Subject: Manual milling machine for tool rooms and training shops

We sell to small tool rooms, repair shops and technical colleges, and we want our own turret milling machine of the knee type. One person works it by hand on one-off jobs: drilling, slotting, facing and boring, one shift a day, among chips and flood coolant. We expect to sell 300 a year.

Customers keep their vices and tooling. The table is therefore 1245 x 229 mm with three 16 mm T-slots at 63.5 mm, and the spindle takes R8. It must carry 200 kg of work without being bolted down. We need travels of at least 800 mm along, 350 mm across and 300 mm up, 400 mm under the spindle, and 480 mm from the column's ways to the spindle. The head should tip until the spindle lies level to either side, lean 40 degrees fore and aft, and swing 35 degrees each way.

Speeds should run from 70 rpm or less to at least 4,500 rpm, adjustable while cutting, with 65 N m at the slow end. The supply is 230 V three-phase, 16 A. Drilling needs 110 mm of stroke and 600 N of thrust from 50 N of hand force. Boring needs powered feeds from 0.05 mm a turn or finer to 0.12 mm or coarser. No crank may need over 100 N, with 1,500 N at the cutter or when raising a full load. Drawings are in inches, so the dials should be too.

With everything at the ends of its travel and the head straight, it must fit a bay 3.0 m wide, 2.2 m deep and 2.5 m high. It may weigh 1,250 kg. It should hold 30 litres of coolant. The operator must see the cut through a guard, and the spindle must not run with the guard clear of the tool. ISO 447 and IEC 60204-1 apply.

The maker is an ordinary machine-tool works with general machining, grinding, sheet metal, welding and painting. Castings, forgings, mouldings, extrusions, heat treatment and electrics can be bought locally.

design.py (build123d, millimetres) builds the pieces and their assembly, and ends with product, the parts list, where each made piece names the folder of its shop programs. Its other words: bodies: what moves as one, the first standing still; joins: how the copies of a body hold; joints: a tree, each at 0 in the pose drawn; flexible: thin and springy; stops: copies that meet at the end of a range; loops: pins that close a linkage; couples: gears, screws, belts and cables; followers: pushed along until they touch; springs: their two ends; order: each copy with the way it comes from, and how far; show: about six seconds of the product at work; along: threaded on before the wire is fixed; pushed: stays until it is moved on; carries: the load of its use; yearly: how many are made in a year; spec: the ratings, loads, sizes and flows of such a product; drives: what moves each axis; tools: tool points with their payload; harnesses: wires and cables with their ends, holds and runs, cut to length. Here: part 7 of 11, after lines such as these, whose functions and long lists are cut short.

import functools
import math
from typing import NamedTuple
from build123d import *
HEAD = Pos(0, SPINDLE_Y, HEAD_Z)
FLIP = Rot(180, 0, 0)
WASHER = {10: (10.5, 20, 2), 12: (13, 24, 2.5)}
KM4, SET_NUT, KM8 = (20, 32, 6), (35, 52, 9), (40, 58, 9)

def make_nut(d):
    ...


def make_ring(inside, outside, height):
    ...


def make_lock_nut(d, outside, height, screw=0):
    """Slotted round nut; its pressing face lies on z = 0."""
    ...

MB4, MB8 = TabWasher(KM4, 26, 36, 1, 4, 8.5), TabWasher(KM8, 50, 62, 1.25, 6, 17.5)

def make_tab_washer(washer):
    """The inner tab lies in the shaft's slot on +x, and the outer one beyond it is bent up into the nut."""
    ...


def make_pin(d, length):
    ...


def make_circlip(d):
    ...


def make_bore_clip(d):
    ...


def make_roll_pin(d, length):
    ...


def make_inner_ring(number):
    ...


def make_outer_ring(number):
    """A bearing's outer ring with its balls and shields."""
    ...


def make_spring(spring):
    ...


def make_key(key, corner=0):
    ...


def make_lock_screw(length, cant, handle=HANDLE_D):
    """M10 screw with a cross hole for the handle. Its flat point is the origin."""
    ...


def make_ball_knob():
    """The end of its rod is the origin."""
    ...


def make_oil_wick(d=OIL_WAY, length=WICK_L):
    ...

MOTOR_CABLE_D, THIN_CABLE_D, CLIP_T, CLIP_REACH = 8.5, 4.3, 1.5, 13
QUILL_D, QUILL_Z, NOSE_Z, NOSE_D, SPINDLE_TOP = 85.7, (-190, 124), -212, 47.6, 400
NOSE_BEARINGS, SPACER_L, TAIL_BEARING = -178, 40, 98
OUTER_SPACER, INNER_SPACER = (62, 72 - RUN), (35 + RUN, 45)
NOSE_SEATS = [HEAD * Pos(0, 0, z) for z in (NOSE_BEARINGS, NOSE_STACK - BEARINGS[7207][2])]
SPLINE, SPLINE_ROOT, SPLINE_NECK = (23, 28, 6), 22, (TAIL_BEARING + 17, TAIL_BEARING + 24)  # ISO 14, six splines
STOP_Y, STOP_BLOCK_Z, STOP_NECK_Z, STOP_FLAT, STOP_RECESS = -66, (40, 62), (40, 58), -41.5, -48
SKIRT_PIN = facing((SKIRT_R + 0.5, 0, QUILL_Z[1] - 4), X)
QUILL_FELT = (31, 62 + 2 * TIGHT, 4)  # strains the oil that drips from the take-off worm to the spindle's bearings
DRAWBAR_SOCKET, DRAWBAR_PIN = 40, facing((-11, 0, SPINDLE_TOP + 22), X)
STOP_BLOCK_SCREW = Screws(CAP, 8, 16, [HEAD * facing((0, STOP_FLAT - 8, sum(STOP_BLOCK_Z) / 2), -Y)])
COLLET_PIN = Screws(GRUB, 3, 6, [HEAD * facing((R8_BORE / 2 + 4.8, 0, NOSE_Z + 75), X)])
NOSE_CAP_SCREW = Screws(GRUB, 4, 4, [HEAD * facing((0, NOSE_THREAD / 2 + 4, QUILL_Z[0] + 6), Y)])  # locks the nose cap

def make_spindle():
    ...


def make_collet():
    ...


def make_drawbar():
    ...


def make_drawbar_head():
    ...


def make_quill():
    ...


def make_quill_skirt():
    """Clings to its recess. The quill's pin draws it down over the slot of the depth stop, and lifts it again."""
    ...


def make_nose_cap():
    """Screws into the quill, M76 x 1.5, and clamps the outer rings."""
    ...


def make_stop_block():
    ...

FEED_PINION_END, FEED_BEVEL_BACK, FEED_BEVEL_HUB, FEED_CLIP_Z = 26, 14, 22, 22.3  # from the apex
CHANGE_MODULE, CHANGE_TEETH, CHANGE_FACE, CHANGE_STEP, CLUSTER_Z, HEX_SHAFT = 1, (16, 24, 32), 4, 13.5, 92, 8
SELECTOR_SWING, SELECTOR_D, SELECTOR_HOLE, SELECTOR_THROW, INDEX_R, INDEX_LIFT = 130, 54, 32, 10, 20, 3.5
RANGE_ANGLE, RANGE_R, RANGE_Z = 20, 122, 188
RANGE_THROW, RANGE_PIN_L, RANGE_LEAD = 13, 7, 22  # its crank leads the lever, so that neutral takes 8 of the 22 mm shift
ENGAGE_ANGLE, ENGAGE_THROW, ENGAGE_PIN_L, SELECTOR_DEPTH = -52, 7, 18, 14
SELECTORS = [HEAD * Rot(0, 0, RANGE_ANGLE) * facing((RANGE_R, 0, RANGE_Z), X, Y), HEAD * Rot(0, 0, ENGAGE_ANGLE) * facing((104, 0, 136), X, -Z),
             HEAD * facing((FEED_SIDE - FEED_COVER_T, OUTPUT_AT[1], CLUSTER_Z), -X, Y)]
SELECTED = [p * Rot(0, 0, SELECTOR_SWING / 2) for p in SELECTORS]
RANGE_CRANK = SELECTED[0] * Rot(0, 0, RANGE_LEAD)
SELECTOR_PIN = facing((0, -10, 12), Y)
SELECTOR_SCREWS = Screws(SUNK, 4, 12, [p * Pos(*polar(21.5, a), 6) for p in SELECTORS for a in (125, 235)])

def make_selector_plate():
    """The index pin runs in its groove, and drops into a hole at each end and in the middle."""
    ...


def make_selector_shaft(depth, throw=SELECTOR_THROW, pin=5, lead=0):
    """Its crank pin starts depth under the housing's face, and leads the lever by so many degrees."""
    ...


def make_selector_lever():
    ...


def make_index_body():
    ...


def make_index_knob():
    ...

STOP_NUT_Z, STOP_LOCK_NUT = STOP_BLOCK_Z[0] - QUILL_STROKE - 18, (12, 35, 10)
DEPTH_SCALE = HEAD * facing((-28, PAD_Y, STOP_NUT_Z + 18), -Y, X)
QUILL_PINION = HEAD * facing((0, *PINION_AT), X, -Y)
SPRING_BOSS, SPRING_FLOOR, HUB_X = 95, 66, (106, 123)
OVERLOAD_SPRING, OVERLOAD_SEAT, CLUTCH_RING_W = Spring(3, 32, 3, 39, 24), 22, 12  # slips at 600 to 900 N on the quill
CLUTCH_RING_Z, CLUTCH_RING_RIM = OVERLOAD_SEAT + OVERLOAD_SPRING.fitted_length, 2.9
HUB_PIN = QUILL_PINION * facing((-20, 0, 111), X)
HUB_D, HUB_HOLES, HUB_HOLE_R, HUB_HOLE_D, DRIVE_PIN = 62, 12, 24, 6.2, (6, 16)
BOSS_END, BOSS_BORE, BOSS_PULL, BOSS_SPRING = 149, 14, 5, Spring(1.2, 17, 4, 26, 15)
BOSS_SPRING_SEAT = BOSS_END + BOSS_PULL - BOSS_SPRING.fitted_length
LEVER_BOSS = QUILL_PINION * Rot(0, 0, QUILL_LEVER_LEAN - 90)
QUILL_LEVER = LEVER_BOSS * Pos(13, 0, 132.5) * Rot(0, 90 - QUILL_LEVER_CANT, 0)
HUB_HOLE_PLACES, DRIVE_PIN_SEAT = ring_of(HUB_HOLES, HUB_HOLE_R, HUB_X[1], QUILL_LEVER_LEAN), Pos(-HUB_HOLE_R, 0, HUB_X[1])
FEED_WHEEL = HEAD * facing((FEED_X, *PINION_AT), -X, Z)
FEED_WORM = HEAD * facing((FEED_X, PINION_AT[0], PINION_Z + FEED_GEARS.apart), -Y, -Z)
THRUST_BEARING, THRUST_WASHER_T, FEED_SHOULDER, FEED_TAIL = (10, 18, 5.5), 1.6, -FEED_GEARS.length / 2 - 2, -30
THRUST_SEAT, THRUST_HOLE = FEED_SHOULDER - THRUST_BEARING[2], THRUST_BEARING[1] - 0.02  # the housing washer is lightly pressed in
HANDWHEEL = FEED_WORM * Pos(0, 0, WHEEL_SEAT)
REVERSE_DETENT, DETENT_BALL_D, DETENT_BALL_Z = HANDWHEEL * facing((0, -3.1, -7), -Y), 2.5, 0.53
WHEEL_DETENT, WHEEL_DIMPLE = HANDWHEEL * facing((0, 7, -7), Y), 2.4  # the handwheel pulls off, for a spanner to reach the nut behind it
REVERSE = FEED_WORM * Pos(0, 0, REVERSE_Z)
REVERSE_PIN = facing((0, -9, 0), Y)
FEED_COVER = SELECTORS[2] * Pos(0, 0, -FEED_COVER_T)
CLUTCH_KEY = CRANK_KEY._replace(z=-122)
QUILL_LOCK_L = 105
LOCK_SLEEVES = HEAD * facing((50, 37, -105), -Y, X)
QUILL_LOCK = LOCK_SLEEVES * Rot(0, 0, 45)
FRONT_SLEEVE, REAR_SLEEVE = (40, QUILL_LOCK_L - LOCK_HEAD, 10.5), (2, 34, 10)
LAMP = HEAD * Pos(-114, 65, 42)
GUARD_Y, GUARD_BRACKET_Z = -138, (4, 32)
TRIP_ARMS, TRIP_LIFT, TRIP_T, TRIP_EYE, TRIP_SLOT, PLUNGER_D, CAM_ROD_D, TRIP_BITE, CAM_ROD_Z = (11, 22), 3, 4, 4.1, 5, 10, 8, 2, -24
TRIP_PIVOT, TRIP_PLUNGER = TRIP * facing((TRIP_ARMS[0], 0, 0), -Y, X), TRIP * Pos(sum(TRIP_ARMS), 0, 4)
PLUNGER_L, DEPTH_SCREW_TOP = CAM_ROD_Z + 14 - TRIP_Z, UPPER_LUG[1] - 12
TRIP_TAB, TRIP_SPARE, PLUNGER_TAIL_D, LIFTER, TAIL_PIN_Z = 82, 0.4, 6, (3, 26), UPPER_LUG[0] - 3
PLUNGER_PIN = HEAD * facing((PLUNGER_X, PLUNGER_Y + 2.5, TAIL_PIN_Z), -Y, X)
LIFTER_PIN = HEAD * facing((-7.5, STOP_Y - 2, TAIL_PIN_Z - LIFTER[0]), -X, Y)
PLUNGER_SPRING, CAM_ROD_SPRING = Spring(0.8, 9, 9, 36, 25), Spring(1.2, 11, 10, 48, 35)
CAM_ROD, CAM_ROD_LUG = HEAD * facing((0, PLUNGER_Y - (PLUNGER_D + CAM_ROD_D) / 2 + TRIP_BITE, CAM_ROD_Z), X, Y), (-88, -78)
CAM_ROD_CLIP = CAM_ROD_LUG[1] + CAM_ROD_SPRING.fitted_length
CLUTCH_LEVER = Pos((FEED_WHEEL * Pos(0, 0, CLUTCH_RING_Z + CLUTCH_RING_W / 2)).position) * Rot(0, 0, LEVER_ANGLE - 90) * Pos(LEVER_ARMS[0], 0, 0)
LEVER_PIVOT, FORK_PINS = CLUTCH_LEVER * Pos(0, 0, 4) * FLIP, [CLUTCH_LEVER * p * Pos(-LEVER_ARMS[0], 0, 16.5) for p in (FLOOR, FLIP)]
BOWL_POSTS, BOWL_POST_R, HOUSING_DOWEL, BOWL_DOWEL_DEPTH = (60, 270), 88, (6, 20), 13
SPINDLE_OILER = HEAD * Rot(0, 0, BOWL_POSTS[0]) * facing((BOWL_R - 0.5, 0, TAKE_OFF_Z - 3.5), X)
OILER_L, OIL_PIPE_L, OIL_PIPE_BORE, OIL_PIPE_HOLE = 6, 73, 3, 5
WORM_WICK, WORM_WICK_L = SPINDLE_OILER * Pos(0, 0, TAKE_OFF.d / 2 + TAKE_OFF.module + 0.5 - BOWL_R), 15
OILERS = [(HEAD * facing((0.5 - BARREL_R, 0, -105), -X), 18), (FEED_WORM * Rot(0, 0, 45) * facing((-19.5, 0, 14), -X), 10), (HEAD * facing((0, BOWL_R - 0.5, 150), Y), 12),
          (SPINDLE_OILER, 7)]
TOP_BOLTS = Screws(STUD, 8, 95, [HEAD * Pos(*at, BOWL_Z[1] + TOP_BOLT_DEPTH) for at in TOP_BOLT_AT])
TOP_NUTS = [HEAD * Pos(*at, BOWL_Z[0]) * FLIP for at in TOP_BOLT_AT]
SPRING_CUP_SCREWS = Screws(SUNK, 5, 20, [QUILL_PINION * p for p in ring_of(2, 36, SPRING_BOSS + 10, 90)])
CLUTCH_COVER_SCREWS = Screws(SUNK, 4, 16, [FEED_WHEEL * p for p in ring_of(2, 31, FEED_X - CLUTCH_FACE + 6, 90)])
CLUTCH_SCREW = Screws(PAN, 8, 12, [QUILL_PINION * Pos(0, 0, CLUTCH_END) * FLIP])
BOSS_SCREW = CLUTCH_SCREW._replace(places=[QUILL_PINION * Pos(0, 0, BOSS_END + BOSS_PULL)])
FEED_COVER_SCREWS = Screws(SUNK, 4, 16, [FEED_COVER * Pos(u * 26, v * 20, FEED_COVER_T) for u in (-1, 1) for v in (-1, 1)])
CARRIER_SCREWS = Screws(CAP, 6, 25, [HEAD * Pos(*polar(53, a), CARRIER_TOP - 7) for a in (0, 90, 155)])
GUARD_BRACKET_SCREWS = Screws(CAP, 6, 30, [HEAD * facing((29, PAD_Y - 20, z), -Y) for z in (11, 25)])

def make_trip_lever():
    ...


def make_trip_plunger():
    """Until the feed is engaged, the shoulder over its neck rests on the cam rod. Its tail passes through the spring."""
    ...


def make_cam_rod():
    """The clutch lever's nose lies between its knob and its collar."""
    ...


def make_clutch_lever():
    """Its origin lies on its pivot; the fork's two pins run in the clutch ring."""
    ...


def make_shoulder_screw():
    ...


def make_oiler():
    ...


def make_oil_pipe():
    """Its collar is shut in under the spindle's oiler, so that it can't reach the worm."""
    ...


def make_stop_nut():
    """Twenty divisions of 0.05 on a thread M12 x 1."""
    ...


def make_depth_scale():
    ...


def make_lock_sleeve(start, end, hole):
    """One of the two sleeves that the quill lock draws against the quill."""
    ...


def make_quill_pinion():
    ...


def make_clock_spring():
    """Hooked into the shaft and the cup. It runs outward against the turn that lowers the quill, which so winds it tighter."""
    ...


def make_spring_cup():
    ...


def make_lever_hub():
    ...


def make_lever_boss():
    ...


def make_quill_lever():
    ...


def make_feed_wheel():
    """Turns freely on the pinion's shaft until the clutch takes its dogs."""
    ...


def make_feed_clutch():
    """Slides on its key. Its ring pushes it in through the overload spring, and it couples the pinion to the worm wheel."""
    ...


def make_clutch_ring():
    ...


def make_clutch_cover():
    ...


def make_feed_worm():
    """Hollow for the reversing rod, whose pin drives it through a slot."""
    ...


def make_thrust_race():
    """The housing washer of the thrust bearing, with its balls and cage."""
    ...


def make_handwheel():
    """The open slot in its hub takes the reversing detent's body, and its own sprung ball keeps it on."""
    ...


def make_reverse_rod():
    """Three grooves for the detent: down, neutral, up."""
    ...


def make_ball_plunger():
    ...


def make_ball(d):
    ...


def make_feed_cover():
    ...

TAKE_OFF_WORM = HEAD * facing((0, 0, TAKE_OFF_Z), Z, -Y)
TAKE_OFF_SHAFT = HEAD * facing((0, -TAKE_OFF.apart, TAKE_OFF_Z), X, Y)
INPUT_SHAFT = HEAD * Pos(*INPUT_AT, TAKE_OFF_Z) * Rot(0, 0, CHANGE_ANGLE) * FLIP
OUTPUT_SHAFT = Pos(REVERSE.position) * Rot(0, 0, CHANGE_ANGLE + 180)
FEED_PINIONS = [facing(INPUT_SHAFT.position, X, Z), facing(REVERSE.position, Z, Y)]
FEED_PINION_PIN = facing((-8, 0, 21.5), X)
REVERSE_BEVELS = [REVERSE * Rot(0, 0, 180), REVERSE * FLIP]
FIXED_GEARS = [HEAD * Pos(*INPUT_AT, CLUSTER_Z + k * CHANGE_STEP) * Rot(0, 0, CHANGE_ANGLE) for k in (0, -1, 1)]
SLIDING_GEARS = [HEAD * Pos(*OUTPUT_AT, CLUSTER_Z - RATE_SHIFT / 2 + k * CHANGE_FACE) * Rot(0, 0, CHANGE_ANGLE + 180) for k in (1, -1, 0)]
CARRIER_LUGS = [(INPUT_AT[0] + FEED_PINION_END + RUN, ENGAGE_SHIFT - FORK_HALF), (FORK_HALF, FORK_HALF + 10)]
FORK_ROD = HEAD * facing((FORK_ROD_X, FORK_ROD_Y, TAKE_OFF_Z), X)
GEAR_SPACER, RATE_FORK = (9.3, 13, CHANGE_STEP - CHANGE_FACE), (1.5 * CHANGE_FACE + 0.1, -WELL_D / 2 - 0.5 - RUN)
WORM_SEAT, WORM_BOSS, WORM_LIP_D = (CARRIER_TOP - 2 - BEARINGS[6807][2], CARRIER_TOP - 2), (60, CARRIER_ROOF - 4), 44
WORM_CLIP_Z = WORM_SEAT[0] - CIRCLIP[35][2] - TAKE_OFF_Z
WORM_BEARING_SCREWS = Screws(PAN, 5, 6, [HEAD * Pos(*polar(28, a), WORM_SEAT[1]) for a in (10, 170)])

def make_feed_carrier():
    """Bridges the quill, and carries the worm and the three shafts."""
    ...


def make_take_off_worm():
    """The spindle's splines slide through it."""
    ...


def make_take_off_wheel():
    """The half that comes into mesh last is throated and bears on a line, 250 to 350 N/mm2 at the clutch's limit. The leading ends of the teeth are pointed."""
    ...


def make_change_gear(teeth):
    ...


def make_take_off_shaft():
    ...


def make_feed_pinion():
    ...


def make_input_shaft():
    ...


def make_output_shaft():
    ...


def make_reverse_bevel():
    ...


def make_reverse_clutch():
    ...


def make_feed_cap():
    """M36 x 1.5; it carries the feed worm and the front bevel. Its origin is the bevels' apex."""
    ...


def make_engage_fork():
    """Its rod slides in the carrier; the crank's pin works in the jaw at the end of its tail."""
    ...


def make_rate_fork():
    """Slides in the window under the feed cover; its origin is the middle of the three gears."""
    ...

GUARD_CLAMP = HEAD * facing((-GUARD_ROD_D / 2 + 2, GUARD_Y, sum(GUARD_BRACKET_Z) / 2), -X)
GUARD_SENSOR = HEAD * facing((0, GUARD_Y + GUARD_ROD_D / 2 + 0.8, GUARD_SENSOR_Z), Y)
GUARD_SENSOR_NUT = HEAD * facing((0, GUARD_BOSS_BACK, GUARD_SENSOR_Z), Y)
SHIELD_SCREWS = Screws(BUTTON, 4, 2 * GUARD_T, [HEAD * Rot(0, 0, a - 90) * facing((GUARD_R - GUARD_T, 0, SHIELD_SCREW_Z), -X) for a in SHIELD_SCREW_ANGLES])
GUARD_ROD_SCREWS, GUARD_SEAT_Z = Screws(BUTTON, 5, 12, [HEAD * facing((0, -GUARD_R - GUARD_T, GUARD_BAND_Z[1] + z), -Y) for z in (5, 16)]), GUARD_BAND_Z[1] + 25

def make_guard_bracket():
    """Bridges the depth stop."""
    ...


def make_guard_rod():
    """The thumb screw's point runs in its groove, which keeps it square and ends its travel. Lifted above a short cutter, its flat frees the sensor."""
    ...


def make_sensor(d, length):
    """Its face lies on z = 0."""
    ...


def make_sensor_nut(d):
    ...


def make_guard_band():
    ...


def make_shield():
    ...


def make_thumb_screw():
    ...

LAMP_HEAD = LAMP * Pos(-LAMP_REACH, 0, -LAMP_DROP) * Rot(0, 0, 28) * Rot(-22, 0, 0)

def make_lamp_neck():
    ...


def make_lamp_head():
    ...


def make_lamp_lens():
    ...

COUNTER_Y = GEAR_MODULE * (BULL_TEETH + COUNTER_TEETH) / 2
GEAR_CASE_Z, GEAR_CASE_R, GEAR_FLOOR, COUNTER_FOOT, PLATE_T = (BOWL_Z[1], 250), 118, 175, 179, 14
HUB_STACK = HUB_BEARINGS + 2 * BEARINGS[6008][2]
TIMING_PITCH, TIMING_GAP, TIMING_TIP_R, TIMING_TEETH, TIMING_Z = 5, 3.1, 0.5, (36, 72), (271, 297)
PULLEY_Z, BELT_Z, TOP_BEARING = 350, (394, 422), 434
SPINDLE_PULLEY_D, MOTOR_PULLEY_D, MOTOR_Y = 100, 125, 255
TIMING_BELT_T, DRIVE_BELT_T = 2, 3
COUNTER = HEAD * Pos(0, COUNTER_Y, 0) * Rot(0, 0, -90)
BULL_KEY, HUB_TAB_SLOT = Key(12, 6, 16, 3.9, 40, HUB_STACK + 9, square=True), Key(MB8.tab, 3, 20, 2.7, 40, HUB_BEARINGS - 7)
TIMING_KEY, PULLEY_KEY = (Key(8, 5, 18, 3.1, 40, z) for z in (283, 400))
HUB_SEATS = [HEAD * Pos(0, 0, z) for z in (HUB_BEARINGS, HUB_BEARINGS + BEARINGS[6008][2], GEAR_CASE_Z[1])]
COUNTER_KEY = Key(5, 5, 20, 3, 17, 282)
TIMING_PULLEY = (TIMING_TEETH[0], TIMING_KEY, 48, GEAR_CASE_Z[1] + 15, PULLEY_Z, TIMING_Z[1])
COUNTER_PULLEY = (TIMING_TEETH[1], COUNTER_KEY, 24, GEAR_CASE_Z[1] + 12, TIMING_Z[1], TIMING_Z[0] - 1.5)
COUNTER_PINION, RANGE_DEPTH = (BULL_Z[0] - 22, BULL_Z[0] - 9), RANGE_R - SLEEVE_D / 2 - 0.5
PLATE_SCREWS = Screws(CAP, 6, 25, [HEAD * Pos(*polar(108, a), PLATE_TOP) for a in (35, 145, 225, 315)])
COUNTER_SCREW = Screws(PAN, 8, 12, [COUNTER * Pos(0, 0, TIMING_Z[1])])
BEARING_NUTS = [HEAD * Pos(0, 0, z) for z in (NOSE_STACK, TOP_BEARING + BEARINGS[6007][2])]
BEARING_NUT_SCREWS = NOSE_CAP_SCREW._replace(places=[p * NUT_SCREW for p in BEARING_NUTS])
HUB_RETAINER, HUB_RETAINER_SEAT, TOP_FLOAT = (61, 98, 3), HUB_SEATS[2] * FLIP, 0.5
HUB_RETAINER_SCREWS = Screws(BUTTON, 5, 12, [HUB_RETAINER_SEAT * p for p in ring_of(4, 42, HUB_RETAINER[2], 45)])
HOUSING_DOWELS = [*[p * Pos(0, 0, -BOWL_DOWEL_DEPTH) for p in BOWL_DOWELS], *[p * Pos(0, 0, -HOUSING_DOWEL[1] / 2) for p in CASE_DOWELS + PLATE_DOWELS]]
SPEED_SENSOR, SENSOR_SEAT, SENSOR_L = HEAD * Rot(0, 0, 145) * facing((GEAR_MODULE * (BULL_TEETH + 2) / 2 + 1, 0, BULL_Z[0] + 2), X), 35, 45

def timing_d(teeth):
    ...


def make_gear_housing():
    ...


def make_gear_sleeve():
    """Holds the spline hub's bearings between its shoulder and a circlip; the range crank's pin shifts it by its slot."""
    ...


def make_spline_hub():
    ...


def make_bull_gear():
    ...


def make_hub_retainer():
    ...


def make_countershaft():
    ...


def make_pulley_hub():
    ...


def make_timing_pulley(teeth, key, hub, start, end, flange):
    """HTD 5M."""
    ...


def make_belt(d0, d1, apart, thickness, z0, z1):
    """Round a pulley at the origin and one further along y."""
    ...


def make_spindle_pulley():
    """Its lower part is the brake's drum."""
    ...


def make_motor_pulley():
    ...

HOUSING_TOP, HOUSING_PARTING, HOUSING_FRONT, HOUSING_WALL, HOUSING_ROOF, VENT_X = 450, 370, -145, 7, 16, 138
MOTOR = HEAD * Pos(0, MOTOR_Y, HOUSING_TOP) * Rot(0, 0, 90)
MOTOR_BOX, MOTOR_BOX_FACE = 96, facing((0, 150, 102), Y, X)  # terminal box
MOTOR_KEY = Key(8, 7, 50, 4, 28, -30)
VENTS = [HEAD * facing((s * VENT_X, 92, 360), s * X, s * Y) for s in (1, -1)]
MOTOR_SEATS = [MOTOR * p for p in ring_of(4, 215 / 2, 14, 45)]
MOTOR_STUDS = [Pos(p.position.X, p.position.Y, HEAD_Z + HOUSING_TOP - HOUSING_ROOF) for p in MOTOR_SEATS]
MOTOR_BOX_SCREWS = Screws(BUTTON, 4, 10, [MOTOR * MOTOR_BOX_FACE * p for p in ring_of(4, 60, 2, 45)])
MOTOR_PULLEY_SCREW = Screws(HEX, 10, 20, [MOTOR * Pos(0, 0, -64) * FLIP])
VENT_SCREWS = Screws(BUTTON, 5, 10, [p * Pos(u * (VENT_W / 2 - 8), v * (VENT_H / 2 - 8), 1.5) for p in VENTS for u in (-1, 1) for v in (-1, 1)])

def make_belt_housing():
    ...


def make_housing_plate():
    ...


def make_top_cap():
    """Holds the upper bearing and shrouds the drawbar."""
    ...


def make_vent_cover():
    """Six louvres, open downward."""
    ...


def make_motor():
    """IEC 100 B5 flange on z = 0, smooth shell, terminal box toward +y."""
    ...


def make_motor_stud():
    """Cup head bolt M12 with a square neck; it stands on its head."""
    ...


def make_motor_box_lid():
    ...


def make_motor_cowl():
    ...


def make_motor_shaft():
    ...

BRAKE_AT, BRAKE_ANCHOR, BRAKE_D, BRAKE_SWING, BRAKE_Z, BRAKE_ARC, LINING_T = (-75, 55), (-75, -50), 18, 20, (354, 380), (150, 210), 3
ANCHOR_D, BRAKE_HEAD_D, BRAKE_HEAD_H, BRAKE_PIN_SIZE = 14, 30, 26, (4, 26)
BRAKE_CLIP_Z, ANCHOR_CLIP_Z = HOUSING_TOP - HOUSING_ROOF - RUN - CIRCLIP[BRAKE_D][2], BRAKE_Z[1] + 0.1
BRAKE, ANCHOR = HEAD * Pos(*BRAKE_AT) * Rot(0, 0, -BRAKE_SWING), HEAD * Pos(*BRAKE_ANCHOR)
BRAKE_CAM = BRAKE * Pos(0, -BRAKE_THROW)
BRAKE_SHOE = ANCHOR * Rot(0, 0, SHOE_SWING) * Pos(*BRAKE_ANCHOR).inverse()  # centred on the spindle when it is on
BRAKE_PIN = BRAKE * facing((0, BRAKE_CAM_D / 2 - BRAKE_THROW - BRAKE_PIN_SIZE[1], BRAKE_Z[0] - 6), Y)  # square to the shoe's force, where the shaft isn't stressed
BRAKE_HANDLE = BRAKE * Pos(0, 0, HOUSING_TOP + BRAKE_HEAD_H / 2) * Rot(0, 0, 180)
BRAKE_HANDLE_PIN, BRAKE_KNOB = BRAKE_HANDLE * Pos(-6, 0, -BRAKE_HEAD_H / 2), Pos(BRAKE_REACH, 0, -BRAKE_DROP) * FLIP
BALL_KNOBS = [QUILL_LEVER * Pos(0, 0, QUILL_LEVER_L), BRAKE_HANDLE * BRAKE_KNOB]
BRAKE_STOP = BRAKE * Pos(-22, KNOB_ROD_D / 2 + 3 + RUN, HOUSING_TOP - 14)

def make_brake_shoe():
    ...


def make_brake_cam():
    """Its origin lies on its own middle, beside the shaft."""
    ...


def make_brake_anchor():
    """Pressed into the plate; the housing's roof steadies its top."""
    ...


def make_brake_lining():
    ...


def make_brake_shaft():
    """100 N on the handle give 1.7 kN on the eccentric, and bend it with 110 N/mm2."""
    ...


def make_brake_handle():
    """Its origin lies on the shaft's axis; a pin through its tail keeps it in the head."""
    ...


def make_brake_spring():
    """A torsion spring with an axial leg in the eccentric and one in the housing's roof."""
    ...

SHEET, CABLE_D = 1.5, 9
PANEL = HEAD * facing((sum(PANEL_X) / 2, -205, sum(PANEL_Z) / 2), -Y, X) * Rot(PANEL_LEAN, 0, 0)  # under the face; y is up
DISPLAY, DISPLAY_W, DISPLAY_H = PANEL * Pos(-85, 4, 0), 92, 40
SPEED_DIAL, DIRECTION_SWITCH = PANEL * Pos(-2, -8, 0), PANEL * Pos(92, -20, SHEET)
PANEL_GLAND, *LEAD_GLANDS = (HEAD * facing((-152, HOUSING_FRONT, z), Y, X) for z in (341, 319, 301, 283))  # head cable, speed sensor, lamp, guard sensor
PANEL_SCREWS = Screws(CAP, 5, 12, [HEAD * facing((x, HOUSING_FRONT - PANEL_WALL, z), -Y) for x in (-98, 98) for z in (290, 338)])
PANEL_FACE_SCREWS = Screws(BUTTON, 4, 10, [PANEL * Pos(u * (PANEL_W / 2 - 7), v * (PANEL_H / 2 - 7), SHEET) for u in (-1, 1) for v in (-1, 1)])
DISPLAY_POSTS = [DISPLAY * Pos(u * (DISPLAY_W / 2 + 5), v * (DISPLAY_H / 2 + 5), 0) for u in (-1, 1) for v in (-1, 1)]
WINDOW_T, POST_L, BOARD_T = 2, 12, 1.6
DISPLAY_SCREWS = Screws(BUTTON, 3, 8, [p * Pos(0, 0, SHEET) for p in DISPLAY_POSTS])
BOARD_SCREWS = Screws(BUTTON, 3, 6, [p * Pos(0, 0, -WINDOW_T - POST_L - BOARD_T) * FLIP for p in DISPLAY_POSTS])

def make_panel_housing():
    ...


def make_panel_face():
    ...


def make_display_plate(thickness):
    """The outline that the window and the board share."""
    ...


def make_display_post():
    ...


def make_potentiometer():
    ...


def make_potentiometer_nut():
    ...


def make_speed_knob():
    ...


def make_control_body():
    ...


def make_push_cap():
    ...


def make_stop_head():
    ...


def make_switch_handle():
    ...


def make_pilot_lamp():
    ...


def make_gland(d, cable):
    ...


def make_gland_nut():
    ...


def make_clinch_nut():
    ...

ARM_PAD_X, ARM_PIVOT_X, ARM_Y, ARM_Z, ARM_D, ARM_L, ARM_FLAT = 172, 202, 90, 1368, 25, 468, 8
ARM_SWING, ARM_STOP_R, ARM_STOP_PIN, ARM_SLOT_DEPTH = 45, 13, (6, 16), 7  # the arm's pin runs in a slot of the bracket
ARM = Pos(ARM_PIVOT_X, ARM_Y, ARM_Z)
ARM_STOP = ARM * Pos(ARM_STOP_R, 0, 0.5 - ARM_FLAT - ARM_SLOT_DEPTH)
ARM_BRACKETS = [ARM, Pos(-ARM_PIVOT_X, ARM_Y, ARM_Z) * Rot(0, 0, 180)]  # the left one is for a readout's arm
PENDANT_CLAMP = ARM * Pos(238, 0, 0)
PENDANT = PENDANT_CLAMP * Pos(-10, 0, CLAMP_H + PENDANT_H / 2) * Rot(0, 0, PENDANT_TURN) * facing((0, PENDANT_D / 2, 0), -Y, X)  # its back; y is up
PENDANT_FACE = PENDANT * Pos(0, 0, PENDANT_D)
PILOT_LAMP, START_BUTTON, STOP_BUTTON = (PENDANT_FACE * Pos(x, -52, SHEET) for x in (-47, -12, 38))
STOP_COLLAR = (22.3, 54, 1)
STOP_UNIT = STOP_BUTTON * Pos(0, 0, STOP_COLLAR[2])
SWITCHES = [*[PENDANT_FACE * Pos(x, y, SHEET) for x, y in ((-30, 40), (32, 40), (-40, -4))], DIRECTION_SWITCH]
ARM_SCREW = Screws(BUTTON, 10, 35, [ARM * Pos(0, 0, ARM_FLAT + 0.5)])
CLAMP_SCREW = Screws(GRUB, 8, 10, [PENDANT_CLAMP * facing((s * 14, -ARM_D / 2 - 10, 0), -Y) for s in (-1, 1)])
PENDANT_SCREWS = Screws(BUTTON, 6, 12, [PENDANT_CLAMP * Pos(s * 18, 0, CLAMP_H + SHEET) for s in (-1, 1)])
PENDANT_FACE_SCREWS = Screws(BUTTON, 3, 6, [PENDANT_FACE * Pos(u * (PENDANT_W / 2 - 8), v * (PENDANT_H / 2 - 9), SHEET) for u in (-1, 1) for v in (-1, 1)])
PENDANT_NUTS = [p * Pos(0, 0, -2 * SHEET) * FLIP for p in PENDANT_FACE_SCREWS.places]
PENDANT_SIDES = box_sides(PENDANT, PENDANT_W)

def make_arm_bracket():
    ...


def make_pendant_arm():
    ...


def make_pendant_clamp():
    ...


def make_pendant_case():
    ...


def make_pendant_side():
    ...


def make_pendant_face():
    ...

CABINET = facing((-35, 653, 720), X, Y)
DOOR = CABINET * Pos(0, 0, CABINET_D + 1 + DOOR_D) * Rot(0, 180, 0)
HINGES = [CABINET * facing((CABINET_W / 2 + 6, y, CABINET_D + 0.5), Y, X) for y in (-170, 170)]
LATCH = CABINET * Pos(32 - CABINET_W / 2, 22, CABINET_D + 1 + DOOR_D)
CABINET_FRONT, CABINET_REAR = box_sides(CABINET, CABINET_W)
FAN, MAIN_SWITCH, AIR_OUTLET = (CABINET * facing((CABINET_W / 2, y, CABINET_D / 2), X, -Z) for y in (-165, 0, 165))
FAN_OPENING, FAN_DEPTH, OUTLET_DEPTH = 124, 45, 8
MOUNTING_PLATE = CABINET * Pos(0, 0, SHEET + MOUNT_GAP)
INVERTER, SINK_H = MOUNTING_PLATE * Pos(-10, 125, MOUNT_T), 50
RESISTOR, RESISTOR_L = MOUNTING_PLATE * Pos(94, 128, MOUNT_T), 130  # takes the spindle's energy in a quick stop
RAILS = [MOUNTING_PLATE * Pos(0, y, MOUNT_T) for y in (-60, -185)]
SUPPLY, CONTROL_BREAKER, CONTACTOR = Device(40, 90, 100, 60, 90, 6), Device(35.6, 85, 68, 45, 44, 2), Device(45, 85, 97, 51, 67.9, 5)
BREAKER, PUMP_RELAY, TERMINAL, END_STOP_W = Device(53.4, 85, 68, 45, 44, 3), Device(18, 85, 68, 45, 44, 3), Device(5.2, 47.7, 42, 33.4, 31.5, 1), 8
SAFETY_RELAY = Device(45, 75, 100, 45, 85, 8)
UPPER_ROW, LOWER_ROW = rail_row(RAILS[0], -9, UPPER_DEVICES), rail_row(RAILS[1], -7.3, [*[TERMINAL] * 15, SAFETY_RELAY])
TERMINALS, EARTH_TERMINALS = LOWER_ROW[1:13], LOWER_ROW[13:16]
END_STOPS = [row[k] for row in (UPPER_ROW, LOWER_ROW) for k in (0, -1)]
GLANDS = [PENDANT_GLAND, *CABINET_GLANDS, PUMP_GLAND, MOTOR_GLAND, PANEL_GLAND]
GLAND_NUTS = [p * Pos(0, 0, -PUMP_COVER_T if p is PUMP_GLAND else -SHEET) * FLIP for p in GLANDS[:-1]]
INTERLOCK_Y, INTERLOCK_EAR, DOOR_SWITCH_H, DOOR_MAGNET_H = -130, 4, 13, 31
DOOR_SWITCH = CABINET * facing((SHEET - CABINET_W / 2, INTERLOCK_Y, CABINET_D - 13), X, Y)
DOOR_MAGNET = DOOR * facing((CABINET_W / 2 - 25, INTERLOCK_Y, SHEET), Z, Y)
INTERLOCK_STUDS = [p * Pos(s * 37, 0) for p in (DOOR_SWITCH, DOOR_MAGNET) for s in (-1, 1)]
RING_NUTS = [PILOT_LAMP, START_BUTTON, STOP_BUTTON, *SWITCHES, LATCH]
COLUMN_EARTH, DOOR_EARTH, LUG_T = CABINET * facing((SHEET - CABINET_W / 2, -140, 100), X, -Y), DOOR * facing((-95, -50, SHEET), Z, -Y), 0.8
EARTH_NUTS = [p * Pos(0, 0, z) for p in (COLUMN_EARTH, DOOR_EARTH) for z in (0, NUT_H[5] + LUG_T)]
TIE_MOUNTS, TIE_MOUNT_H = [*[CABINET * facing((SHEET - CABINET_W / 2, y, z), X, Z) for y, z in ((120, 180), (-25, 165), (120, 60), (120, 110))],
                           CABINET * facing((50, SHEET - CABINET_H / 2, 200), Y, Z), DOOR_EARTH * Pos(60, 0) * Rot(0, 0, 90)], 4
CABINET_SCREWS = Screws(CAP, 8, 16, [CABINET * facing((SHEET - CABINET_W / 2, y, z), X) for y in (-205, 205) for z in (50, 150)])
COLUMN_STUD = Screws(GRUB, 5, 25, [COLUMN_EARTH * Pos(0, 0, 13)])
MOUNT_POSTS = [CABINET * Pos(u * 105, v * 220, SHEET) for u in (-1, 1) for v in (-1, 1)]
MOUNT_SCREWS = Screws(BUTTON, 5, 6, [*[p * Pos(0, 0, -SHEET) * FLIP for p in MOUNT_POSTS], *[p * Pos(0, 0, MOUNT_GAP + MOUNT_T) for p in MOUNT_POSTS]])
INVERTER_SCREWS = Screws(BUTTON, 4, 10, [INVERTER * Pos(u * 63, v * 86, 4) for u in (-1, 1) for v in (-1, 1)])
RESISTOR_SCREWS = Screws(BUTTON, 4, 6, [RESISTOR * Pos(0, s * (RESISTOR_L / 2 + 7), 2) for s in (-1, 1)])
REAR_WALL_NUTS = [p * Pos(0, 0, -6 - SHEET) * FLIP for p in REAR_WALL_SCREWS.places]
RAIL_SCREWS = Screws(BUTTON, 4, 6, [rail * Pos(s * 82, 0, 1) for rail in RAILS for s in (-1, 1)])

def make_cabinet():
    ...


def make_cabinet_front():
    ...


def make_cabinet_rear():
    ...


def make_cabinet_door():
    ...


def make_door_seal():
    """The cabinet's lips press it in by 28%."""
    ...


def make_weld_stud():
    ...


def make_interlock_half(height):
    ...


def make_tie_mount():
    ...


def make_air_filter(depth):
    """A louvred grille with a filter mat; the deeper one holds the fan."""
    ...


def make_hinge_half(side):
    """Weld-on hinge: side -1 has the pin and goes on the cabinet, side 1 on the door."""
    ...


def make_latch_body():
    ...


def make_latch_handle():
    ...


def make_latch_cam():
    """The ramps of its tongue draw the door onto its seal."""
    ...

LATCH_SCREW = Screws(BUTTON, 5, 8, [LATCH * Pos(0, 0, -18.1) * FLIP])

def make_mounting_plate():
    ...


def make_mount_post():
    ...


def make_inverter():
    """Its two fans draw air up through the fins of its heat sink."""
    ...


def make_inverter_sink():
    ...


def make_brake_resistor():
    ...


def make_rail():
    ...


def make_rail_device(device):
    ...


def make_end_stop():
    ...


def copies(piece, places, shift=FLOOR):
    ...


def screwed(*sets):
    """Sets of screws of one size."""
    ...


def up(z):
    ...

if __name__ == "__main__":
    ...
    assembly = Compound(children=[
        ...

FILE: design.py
        *copies(make_oiler(), [place for place, _ in OILERS]),  # Oiler
        SPINDLE_OILER * up(-OILER_L) * FLIP * make_oil_pipe(),  # Oil pipe-1
        WORM_WICK * make_oil_wick(OIL_PIPE_BORE, WORM_WICK_L),  # Worm wick-1
        HEAD * Pos(0, STOP_Y, STOP_NUT_Z) * make_stop_nut(),  # Stop nut-1
        HEAD * Pos(0, STOP_Y, STOP_NUT_Z - STOP_LOCK_NUT[2]) * make_ring(*STOP_LOCK_NUT),  # Stop lock nut-1
        DEPTH_SCALE * make_depth_scale(),  # Depth scale-1
        LOCK_SLEEVES * make_lock_sleeve(*FRONT_SLEEVE),  # Front lock sleeve-1
        LOCK_SLEEVES * make_lock_sleeve(*REAR_SLEEVE),  # Rear lock sleeve-1
        QUILL_LOCK * make_lock_screw(QUILL_LOCK_L, 0),  # Quill lock screw-1

        HEAD * make_quill(),  # Quill-1
        HEAD * make_quill_skirt(),  # Quill skirt-1
        HEAD * SKIRT_PIN * FLIP * make_roll_pin(3, 8),  # Skirt pin-1
        HEAD * up(SPLINE_NECK[0]) * make_ring(*QUILL_FELT),  # Quill felt-1
        HEAD * make_nose_cap(),  # Nose cap-1
        HEAD * make_stop_block(),  # Stop block-1
        *screwed(STOP_BLOCK_SCREW),  # Stop block screw
        *copies(make_roll_pin(*LIFTER), [LIFTER_PIN, PLUNGER_PIN]),  # Lifter pin
        HEAD * make_spindle(),  # Spindle-1
        *copies(make_outer_ring(7207), NOSE_SEATS),  # Nose bearing outer ring
        *copies(make_inner_ring(7207), NOSE_SEATS),  # Nose bearing inner ring
        NOSE_SEATS[1] * up(-SPACER_L) * make_ring(*OUTER_SPACER, SPACER_L),  # Outer spacer-1
        NOSE_SEATS[1] * up(-SPACER_L) * make_ring(*INNER_SPACER, SPACER_L),  # Inner spacer-1
        *copies(make_lock_nut(*SET_NUT, screw=BEARING_NUT_SCREWS.d), BEARING_NUTS),  # Bearing nut
        *screwed(BEARING_NUT_SCREWS, NOSE_CAP_SCREW),  # Locking screw
        HEAD * up(TAIL_BEARING) * make_outer_ring(6206),  # Tail bearing outer ring-1
        HEAD * up(TAIL_BEARING) * make_inner_ring(6206),  # Tail bearing inner ring-1
        *screwed(COLLET_PIN),  # Collet pin
        HEAD * up(NOSE_Z) * make_collet(),  # Collet-1
        HEAD * make_drawbar(),  # Drawbar-1
        HEAD * make_drawbar_head(),  # Drawbar head-1
        HEAD * DRAWBAR_PIN * make_roll_pin(5, 22),  # Drawbar pin-1

        QUILL_PINION * make_quill_pinion(),  # Quill pinion-1
        QUILL_PINION * up(SPRING_FLOOR + 3) * make_clock_spring(),  # Clock spring-1
        QUILL_PINION * make_spring_cup(),  # Spring cup-1
        *screwed(SPRING_CUP_SCREWS),  # Spring cup screw
        QUILL_PINION * make_lever_hub(),  # Lever hub-1
        HUB_PIN * make_roll_pin(5, 40),  # Hub pin-1
        LEVER_BOSS * make_lever_boss(),  # Lever boss-1
        LEVER_BOSS * DRIVE_PIN_SEAT * up(1 - BOSS_PULL) * make_pin(*DRIVE_PIN),  # Drive pin-1
        LEVER_BOSS * up(BOSS_SPRING_SEAT) * make_spring(BOSS_SPRING),  # Boss spring-1
        QUILL_LEVER * make_quill_lever(),  # Quill lever-1
        *copies(make_ball_knob(), BALL_KNOBS),  # Ball knob
        FEED_WHEEL * make_feed_wheel(),  # Feed wheel-1
        QUILL_PINION * CLUTCH_KEY.place * make_key(CLUTCH_KEY),  # Clutch key-1
        FEED_WHEEL * Rot(0, 0, -90) * make_feed_clutch(),  # Feed clutch-1
        FEED_WHEEL * up(OVERLOAD_SEAT) * make_spring(OVERLOAD_SPRING),  # Overload spring-1
        FEED_WHEEL * up(CLUTCH_RING_Z) * make_clutch_ring(),  # Clutch ring-1
        FEED_WHEEL * up(CLUTCH_RING_Z + CLUTCH_RING_W) * make_circlip(25),  # Clutch clip-1
        *screwed(CLUTCH_SCREW, BOSS_SCREW),  # Clutch screw
        FEED_WHEEL * make_clutch_cover(),  # Clutch cover-1
        *screwed(CLUTCH_COVER_SCREWS, FEED_COVER_SCREWS),  # Feed cover screw
        FEED_WORM * make_feed_worm(),  # Feed worm-1
        FEED_WORM * up(THRUST_SEAT) * make_thrust_race(),  # Thrust bearing outer ring-1
        FEED_WORM * up(FEED_SHOULDER - THRUST_WASHER_T) * make_ring(THRUST_BEARING[0], THRUST_BEARING[1] - 0.2, THRUST_WASHER_T),  # Thrust bearing inner ring-1
        HANDWHEEL * make_handwheel(),  # Handwheel-1
        REVERSE_DETENT * make_ball_plunger(),  # Reverse detent-1
        WHEEL_DETENT * make_ball_plunger(),  # Handwheel detent-1
        *copies(make_ball(DETENT_BALL_D), [REVERSE_DETENT, WHEEL_DETENT], up(DETENT_BALL_Z)),  # Detent ball
        CLUTCH_LEVER * make_clutch_lever(),  # Clutch lever-1
        *copies(make_pin(6, 12), FORK_PINS),  # Fork pin
        LEVER_PIVOT * make_shoulder_screw(),  # Lever pivot-1
        CAM_ROD * make_cam_rod(),  # Cam rod-1
        CAM_ROD * up(CAM_ROD_LUG[1]) * make_spring(CAM_ROD_SPRING),  # Cam rod spring-1
        CAM_ROD * up(CAM_ROD_CLIP) * make_circlip(CAM_ROD_D),  # Cam rod clip-1
        TRIP_PLUNGER * make_trip_plunger(),  # Trip plunger-1
        TRIP_PLUNGER * up(PLUNGER_L) * make_spring(PLUNGER_SPRING),  # Plunger spring-1
        TRIP_PIVOT * up(-TRIP_T / 2) * make_trip_lever(),  # Trip lever-1
        TRIP_PIVOT * up(-27) * make_roll_pin(4, 36),  # Trip pin-1

        HEAD * make_feed_carrier(),  # Feed carrier-1
        *screwed(CARRIER_SCREWS, PLATE_SCREWS),  # Long M6 cap screw
        TAKE_OFF_WORM * make_take_off_worm(),  # Take-off worm-1
        TAKE_OFF_WORM * up(WORM_CLIP_Z) * make_circlip(35),  # Take-off clip-1
        HEAD * up(WORM_SEAT[0]) * make_outer_ring(6807),  # Worm bearing outer ring-1
        HEAD * up(WORM_SEAT[0]) * make_inner_ring(6807),  # Worm bearing inner ring-1
        *screwed(WORM_BEARING_SCREWS),  # Worm bearing screw
        TAKE_OFF_SHAFT * make_take_off_wheel(),  # Take-off wheel-1
        TAKE_OFF_SHAFT * make_take_off_shaft(),  # Take-off shaft-1
        TAKE_OFF_SHAFT * up(CARRIER_LUGS[1][0]) * make_ring(6, 10, 10),  # Take-off bush-1
        HEAD * make_engage_fork(),  # Engage fork-1
        FORK_ROD * make_pin(6, 70),  # Fork rod-1
        *copies(make_feed_pinion(), FEED_PINIONS),  # Feed pinion
        *copies(make_roll_pin(3, 16), FEED_PINIONS, FEED_PINION_PIN),  # Feed pinion pin
        INPUT_SHAFT * make_input_shaft(),  # Input shaft-1
        OUTPUT_SHAFT * make_output_shaft(),  # Output shaft-1
        OUTPUT_SHAFT * up(FEED_PINION_END) * make_outer_ring(6000),  # Output bearing outer ring-1
        OUTPUT_SHAFT * up(FEED_PINION_END) * make_inner_ring(6000),  # Output bearing inner ring-1
        *copies(make_change_gear(CHANGE_TEETH[0]), [FIXED_GEARS[0], SLIDING_GEARS[0]]),  # Small change gear
        *copies(make_change_gear(CHANGE_TEETH[1]), [FIXED_GEARS[1], SLIDING_GEARS[1]]),  # Middle change gear
        *copies(make_change_gear(CHANGE_TEETH[2]), [FIXED_GEARS[2], SLIDING_GEARS[2]]),  # Large change gear
        *copies(make_ring(*GEAR_SPACER), FIXED_GEARS[:2], up(CHANGE_FACE / 2)),  # Gear spacer
        Pos(SLIDING_GEARS[2].position) * make_rate_fork(),  # Rate fork-1
        *copies(make_reverse_bevel(), REVERSE_BEVELS),  # Reverse bevel
        REVERSE * make_reverse_clutch(),  # Reverse clutch-1
        REVERSE * REVERSE_PIN * make_roll_pin(3, 18),  # Reverse pin-1
        REVERSE * make_reverse_rod(),  # Reverse rod-1
        REVERSE * up(FEED_CLIP_Z) * make_circlip(14),  # Feed worm clip-1
        REVERSE * make_feed_cap(),  # Feed cap-1
        FEED_COVER * make_feed_cover(),  # Feed cover-1
        *copies(make_selector_plate(), SELECTORS),  # Selector plate
        *screwed(SELECTOR_SCREWS),  # Selector screw
        RANGE_CRANK * make_selector_shaft(RANGE_DEPTH, RANGE_THROW, RANGE_PIN_L, RANGE_LEAD),  # Range shaft-1
        SELECTED[1] * make_selector_shaft(SELECTOR_DEPTH, ENGAGE_THROW, ENGAGE_PIN_L),  # Engage shaft-1
        SELECTED[2] * make_selector_shaft(SELECTOR_DEPTH),  # Rate shaft-1
        *copies(make_selector_lever(), SELECTED),  # Selector lever
        *copies(make_roll_pin(4, 20), SELECTED, SELECTOR_PIN),  # Selector pin
        *copies(make_index_body(), SELECTED, Pos(INDEX_R, 0)),  # Index plunger
        *copies(make_index_knob(), SELECTED, Pos(INDEX_R, 0)),  # Index knob

        HEAD * make_guard_bracket(),  # Guard bracket-1
        *screwed(GUARD_BRACKET_SCREWS),  # Guard bracket screw
        GUARD_CLAMP * make_thumb_screw(),  # Guard thumb screw-1
        GUARD_SENSOR * make_sensor(8, 20),  # Guard sensor-1
        GUARD_SENSOR_NUT * make_sensor_nut(8),  # Sensor nut-1
        HEAD * Pos(0, GUARD_Y) * make_guard_rod(),  # Guard rod-1
        HEAD * make_guard_band(),  # Guard band-1

        *screwed(GUARD_ROD_SCREWS, HUB_RETAINER_SCREWS),  # Button screw
        HEAD * make_shield(),  # Shield-1
        *screwed(SHIELD_SCREWS),  # Shield screw
        LAMP * make_lamp_neck(),  # Lamp neck-1
        LAMP_HEAD * make_lamp_head(),  # Lamp head-1
        LAMP_HEAD * make_lamp_lens(),  # Lamp lens-1

        HEAD * make_gear_housing(),  # Gear housing-1
        SPEED_SENSOR * make_sensor(12, SENSOR_L),  # Speed sensor-1
        SPEED_SENSOR * up(SENSOR_SEAT) * make_sensor_nut(12),  # Speed sensor nut-1
        *screwed(TOP_BOLTS),  # Top bolt
        *copies(make_nut(8), TOP_NUTS),  # Top nut
        *copies(make_pin(*HOUSING_DOWEL), HOUSING_DOWELS),  # Housing dowel
        HEAD * Rot(0, 0, RANGE_ANGLE) * make_gear_sleeve(),  # Gear sleeve-1
        *copies(make_outer_ring(6008), HUB_SEATS),  # Hub bearing outer ring
        *copies(make_inner_ring(6008), HUB_SEATS),  # Hub bearing inner ring
        HEAD * up(HUB_STACK) * make_bore_clip(68),  # Sleeve clip-1
        HUB_RETAINER_SEAT * make_hub_retainer(),  # Hub retainer-1
        HEAD * make_spline_hub(),  # Spline hub-1
        HEAD * make_bull_gear(),  # Bull gear-1
        HUB_SEATS[0] * FLIP * make_tab_washer(MB8),  # Hub tab washer-1
        HUB_SEATS[0] * up(-MB8.t) * FLIP * make_lock_nut(*KM8),  # Hub nut-1
        HEAD * BULL_KEY.place * make_key(BULL_KEY),  # Bull key-1
        *copies(make_key(TIMING_KEY), [HEAD * key.place for key in (TIMING_KEY, PULLEY_KEY)]),  # Hub key
        COUNTER * make_countershaft(),  # Countershaft-1
        COUNTER * up(COUNTER_FOOT) * make_outer_ring(6202),  # Lower counter bearing outer ring-1
        COUNTER * up(COUNTER_FOOT) * make_inner_ring(6202),  # Lower counter bearing inner ring-1
        COUNTER * up(GEAR_CASE_Z[1]) * make_outer_ring(6203),  # Upper counter bearing outer ring-1
        COUNTER * up(GEAR_CASE_Z[1]) * make_inner_ring(6203),  # Upper counter bearing inner ring-1
        COUNTER * make_timing_pulley(*COUNTER_PULLEY),  # Counter pulley-1
        COUNTER * COUNTER_KEY.place * make_key(COUNTER_KEY),  # Counter key-1
        *screwed(COUNTER_SCREW),  # Counter screw
        HEAD * make_pulley_hub(),  # Pulley hub-1
        HEAD * make_timing_pulley(*TIMING_PULLEY),  # Timing pulley-1
        HEAD * make_belt(*map(timing_d, TIMING_TEETH), COUNTER_Y, TIMING_BELT_T, TIMING_Z[0] + 0.5, TIMING_Z[1] - 0.5),  # Timing belt-1
        HEAD * make_housing_plate(),  # Housing plate-1

        HEAD * make_belt_housing(),  # Belt housing-1
        HEAD * make_spindle_pulley(),  # Spindle pulley-1
        HEAD * up(TOP_BEARING) * make_outer_ring(6007),  # Top bearing outer ring-1
        HEAD * up(TOP_BEARING) * make_inner_ring(6007),  # Top bearing inner ring-1
        HEAD * make_top_cap(),  # Top cap-1
        *copies(make_vent_cover(), VENTS),  # Vent cover
        *screwed(VENT_SCREWS),  # Vent screw
        MOTOR * make_motor(),  # Motor-1
        MOTOR * MOTOR_BOX_FACE * make_motor_box_lid(),  # Motor box lid-1
        *screwed(MOTOR_BOX_SCREWS, PANEL_FACE_SCREWS, INVERTER_SCREWS),  # M4 button screw
        MOTOR * make_motor_cowl(),  # Motor cowl-1
        MOTOR * make_motor_shaft(),  # Motor shaft-1
        *copies(make_motor_stud(), MOTOR_STUDS),  # Motor stud
        *copies(make_nut(12), MOTOR_SEATS, up(WASHER[12][2])),  # Motor nut
        MOTOR * MOTOR_KEY.place * make_key(MOTOR_KEY),  # Motor key-1
        MOTOR * up(-HOUSING_TOP) * make_motor_pulley(),  # Motor pulley-1
        MOTOR_PULLEY_SCREW.places[0] * FLIP * make_ring(10.5, 40, 3),  # Pulley washer-1
        *screwed(MOTOR_PULLEY_SCREW),  # Motor pulley screw
        HEAD * make_belt(SPINDLE_PULLEY_D, MOTOR_PULLEY_D, MOTOR_Y, DRIVE_BELT_T, *BELT_Z),  # Drive belt-1
        BRAKE * make_brake_shaft(),  # Brake shaft-1
        BRAKE_HANDLE * make_brake_handle(),  # Brake handle-1
        BRAKE_CAM * make_brake_cam(),  # Brake cam-1
        ANCHOR * make_brake_anchor(),  # Brake anchor-1
        BRAKE_SHOE * make_brake_shoe(),  # Brake shoe-1
        *copies(make_roll_pin(*BRAKE_PIN_SIZE), [BRAKE_PIN, BRAKE_HANDLE_PIN]),  # Brake pin
        BRAKE_SHOE * make_brake_lining(),  # Brake lining-1
        ANCHOR * up(ANCHOR_CLIP_Z) * make_circlip(ANCHOR_D),  # Brake clip-1
        BRAKE * up(BRAKE_CLIP_Z) * make_circlip(BRAKE_D),  # Brake shaft clip-1
        BRAKE * Rot(0, 0, -90) * make_brake_spring(),  # Brake spring-1
        BRAKE_STOP * make_pin(6, 30),  # Brake stop-1

        HEAD * make_panel_housing(),  # Panel housing-1
        *screwed(PANEL_SCREWS),  # Panel screw
        PANEL * make_panel_face(),  # Panel face-1
        DISPLAY * up(-WINDOW_T) * make_display_plate(WINDOW_T),  # Display window-1
        *copies(make_display_post(), DISPLAY_POSTS, up(-WINDOW_T - POST_L)),  # Display post
        *screwed(DISPLAY_SCREWS),  # Display screw
        DISPLAY * up(-WINDOW_T - POST_L - BOARD_T) * make_display_plate(BOARD_T),  # Display board-1
        *screwed(BOARD_SCREWS),  # Board screw
        SPEED_DIAL * make_potentiometer(),  # Potentiometer-1
        SPEED_DIAL * up(-4) * make_pin(6, 23),  # Potentiometer shaft-1
        SPEED_DIAL * up(SHEET) * make_potentiometer_nut(),  # Potentiometer nut-1
        SPEED_DIAL * make_speed_knob(),  # Speed knob-1

        *copies(make_arm_bracket(), ARM_BRACKETS),  # Arm bracket
        ARM * make_pendant_arm(),  # Pendant arm-1
        *screwed(ARM_SCREW),  # Arm screw
        ARM * up(ARM_FLAT) * make_ring(10.5, 20, 0.5),  # Arm washer-1
        ARM_STOP * make_roll_pin(*ARM_STOP_PIN),  # Arm stop-1
        PENDANT_CLAMP * make_pendant_clamp(),  # Pendant clamp-1
        *screwed(CLAMP_SCREW),  # Clamp screw
        PENDANT * make_pendant_case(),  # Pendant case-1
        *copies(make_pendant_side(), PENDANT_SIDES),  # Pendant side
        *copies(make_clinch_nut(), PENDANT_NUTS + REAR_WALL_NUTS),  # Clinch nut
        *screwed(PENDANT_SCREWS),  # Pendant screw
        PENDANT_FACE * make_pendant_face(),  # Pendant face-1
        *screwed(PENDANT_FACE_SCREWS),  # Pendant face screw
        PILOT_LAMP * make_pilot_lamp(),  # Pilot lamp-1
        START_BUTTON * make_control_body(),  # Start button-1
        START_BUTTON * make_push_cap(),  # Start cap-1
        STOP_UNIT * make_control_body(),  # Stop button-1
        STOP_UNIT * make_stop_head(),  # Stop head-1
        STOP_BUTTON * make_ring(*STOP_COLLAR),  # Stop collar-1
        *copies(make_control_body(), SWITCHES),  # Switch
        *copies(make_switch_handle(), SWITCHES),  # Switch handle
        *copies(make_ring(22, 28, 5), RING_NUTS, up(-SHEET) * FLIP),  # Ring nut
        *copies(make_gland(16, CABLE_D), GLANDS),  # Gland
        *copies(make_gland(12, THIN_CABLE_D), LEAD_GLANDS),  # Lead gland
        *copies(make_gland_nut(), GLAND_NUTS),  # Gland nut

        CABINET * make_cabinet(),  # Cabinet-1
        CABINET_FRONT * make_cabinet_front(),  # Cabinet front-1
        CABINET_REAR * make_cabinet_rear(),  # Cabinet rear-1
        *screwed(CABINET_SCREWS),  # Cabinet screw
        DOOR * make_cabinet_door(),  # Cabinet door-1
        DOOR * make_door_seal(),  # Door seal-1
        *screwed(COLUMN_STUD),  # Column earth stud
        DOOR_EARTH * make_weld_stud(),  # Door earth stud-1
        *copies(make_nut(5), EARTH_NUTS),  # Earth nut
        *copies(make_tie_mount(), TIE_MOUNTS),  # Tie mount
        DOOR_SWITCH * make_interlock_half(DOOR_SWITCH_H),  # Door switch-1
        DOOR_MAGNET * make_interlock_half(DOOR_MAGNET_H),  # Door magnet-1
        *copies(make_weld_stud(), INTERLOCK_STUDS),  # Interlock stud
        *copies(make_nut(5), INTERLOCK_STUDS, up(INTERLOCK_EAR)),  # Interlock nut
        FAN * make_air_filter(FAN_DEPTH),  # Filter fan-1
        AIR_OUTLET * make_air_filter(OUTLET_DEPTH),  # Outlet filter-1
        *copies(make_hinge_half(-1), HINGES),  # Hinge pin half
        *copies(make_hinge_half(1), HINGES),  # Hinge socket half
        LATCH * make_latch_body(),  # Latch-1
        LATCH * make_latch_handle(),  # Latch handle-1
        LATCH * make_latch_cam(),  # Latch cam-1
        *screwed(LATCH_SCREW),  # Latch screw
        *copies(make_mount_post(), MOUNT_POSTS),  # Mount post
        MOUNTING_PLATE * make_mounting_plate(),  # Mounting plate-1
        *screwed(MOUNT_SCREWS),  # Mount screw
        INVERTER * make_inverter(),  # Inverter-1
        INVERTER * make_inverter_sink(),  # Inverter sink-1
        RESISTOR * make_brake_resistor(),  # Brake resistor-1
        *copies(make_rail(), RAILS),  # Rail
        *screwed(RAIL_SCREWS, RESISTOR_SCREWS),  # Rail screw
        UPPER_ROW[1] * make_rail_device(PUMP_RELAY),  # Pump relay-1
        UPPER_ROW[2] * make_rail_device(SUPPLY),  # Power supply-1
        UPPER_ROW[3] * make_rail_device(CONTROL_BREAKER),  # Control breaker-1
        UPPER_ROW[4] * make_rail_device(CONTACTOR),  # Contactor-1
        UPPER_ROW[5] * make_rail_device(BREAKER),  # Breaker-1
        *copies(make_rail_device(TERMINAL), TERMINALS),  # Terminal
        *copies(make_rail_device(TERMINAL), EARTH_TERMINALS),  # Earth terminal
        LOWER_ROW[-2] * make_rail_device(SAFETY_RELAY),  # Safety relay-1
        *copies(make_end_stop(), END_STOPS),  # End stop
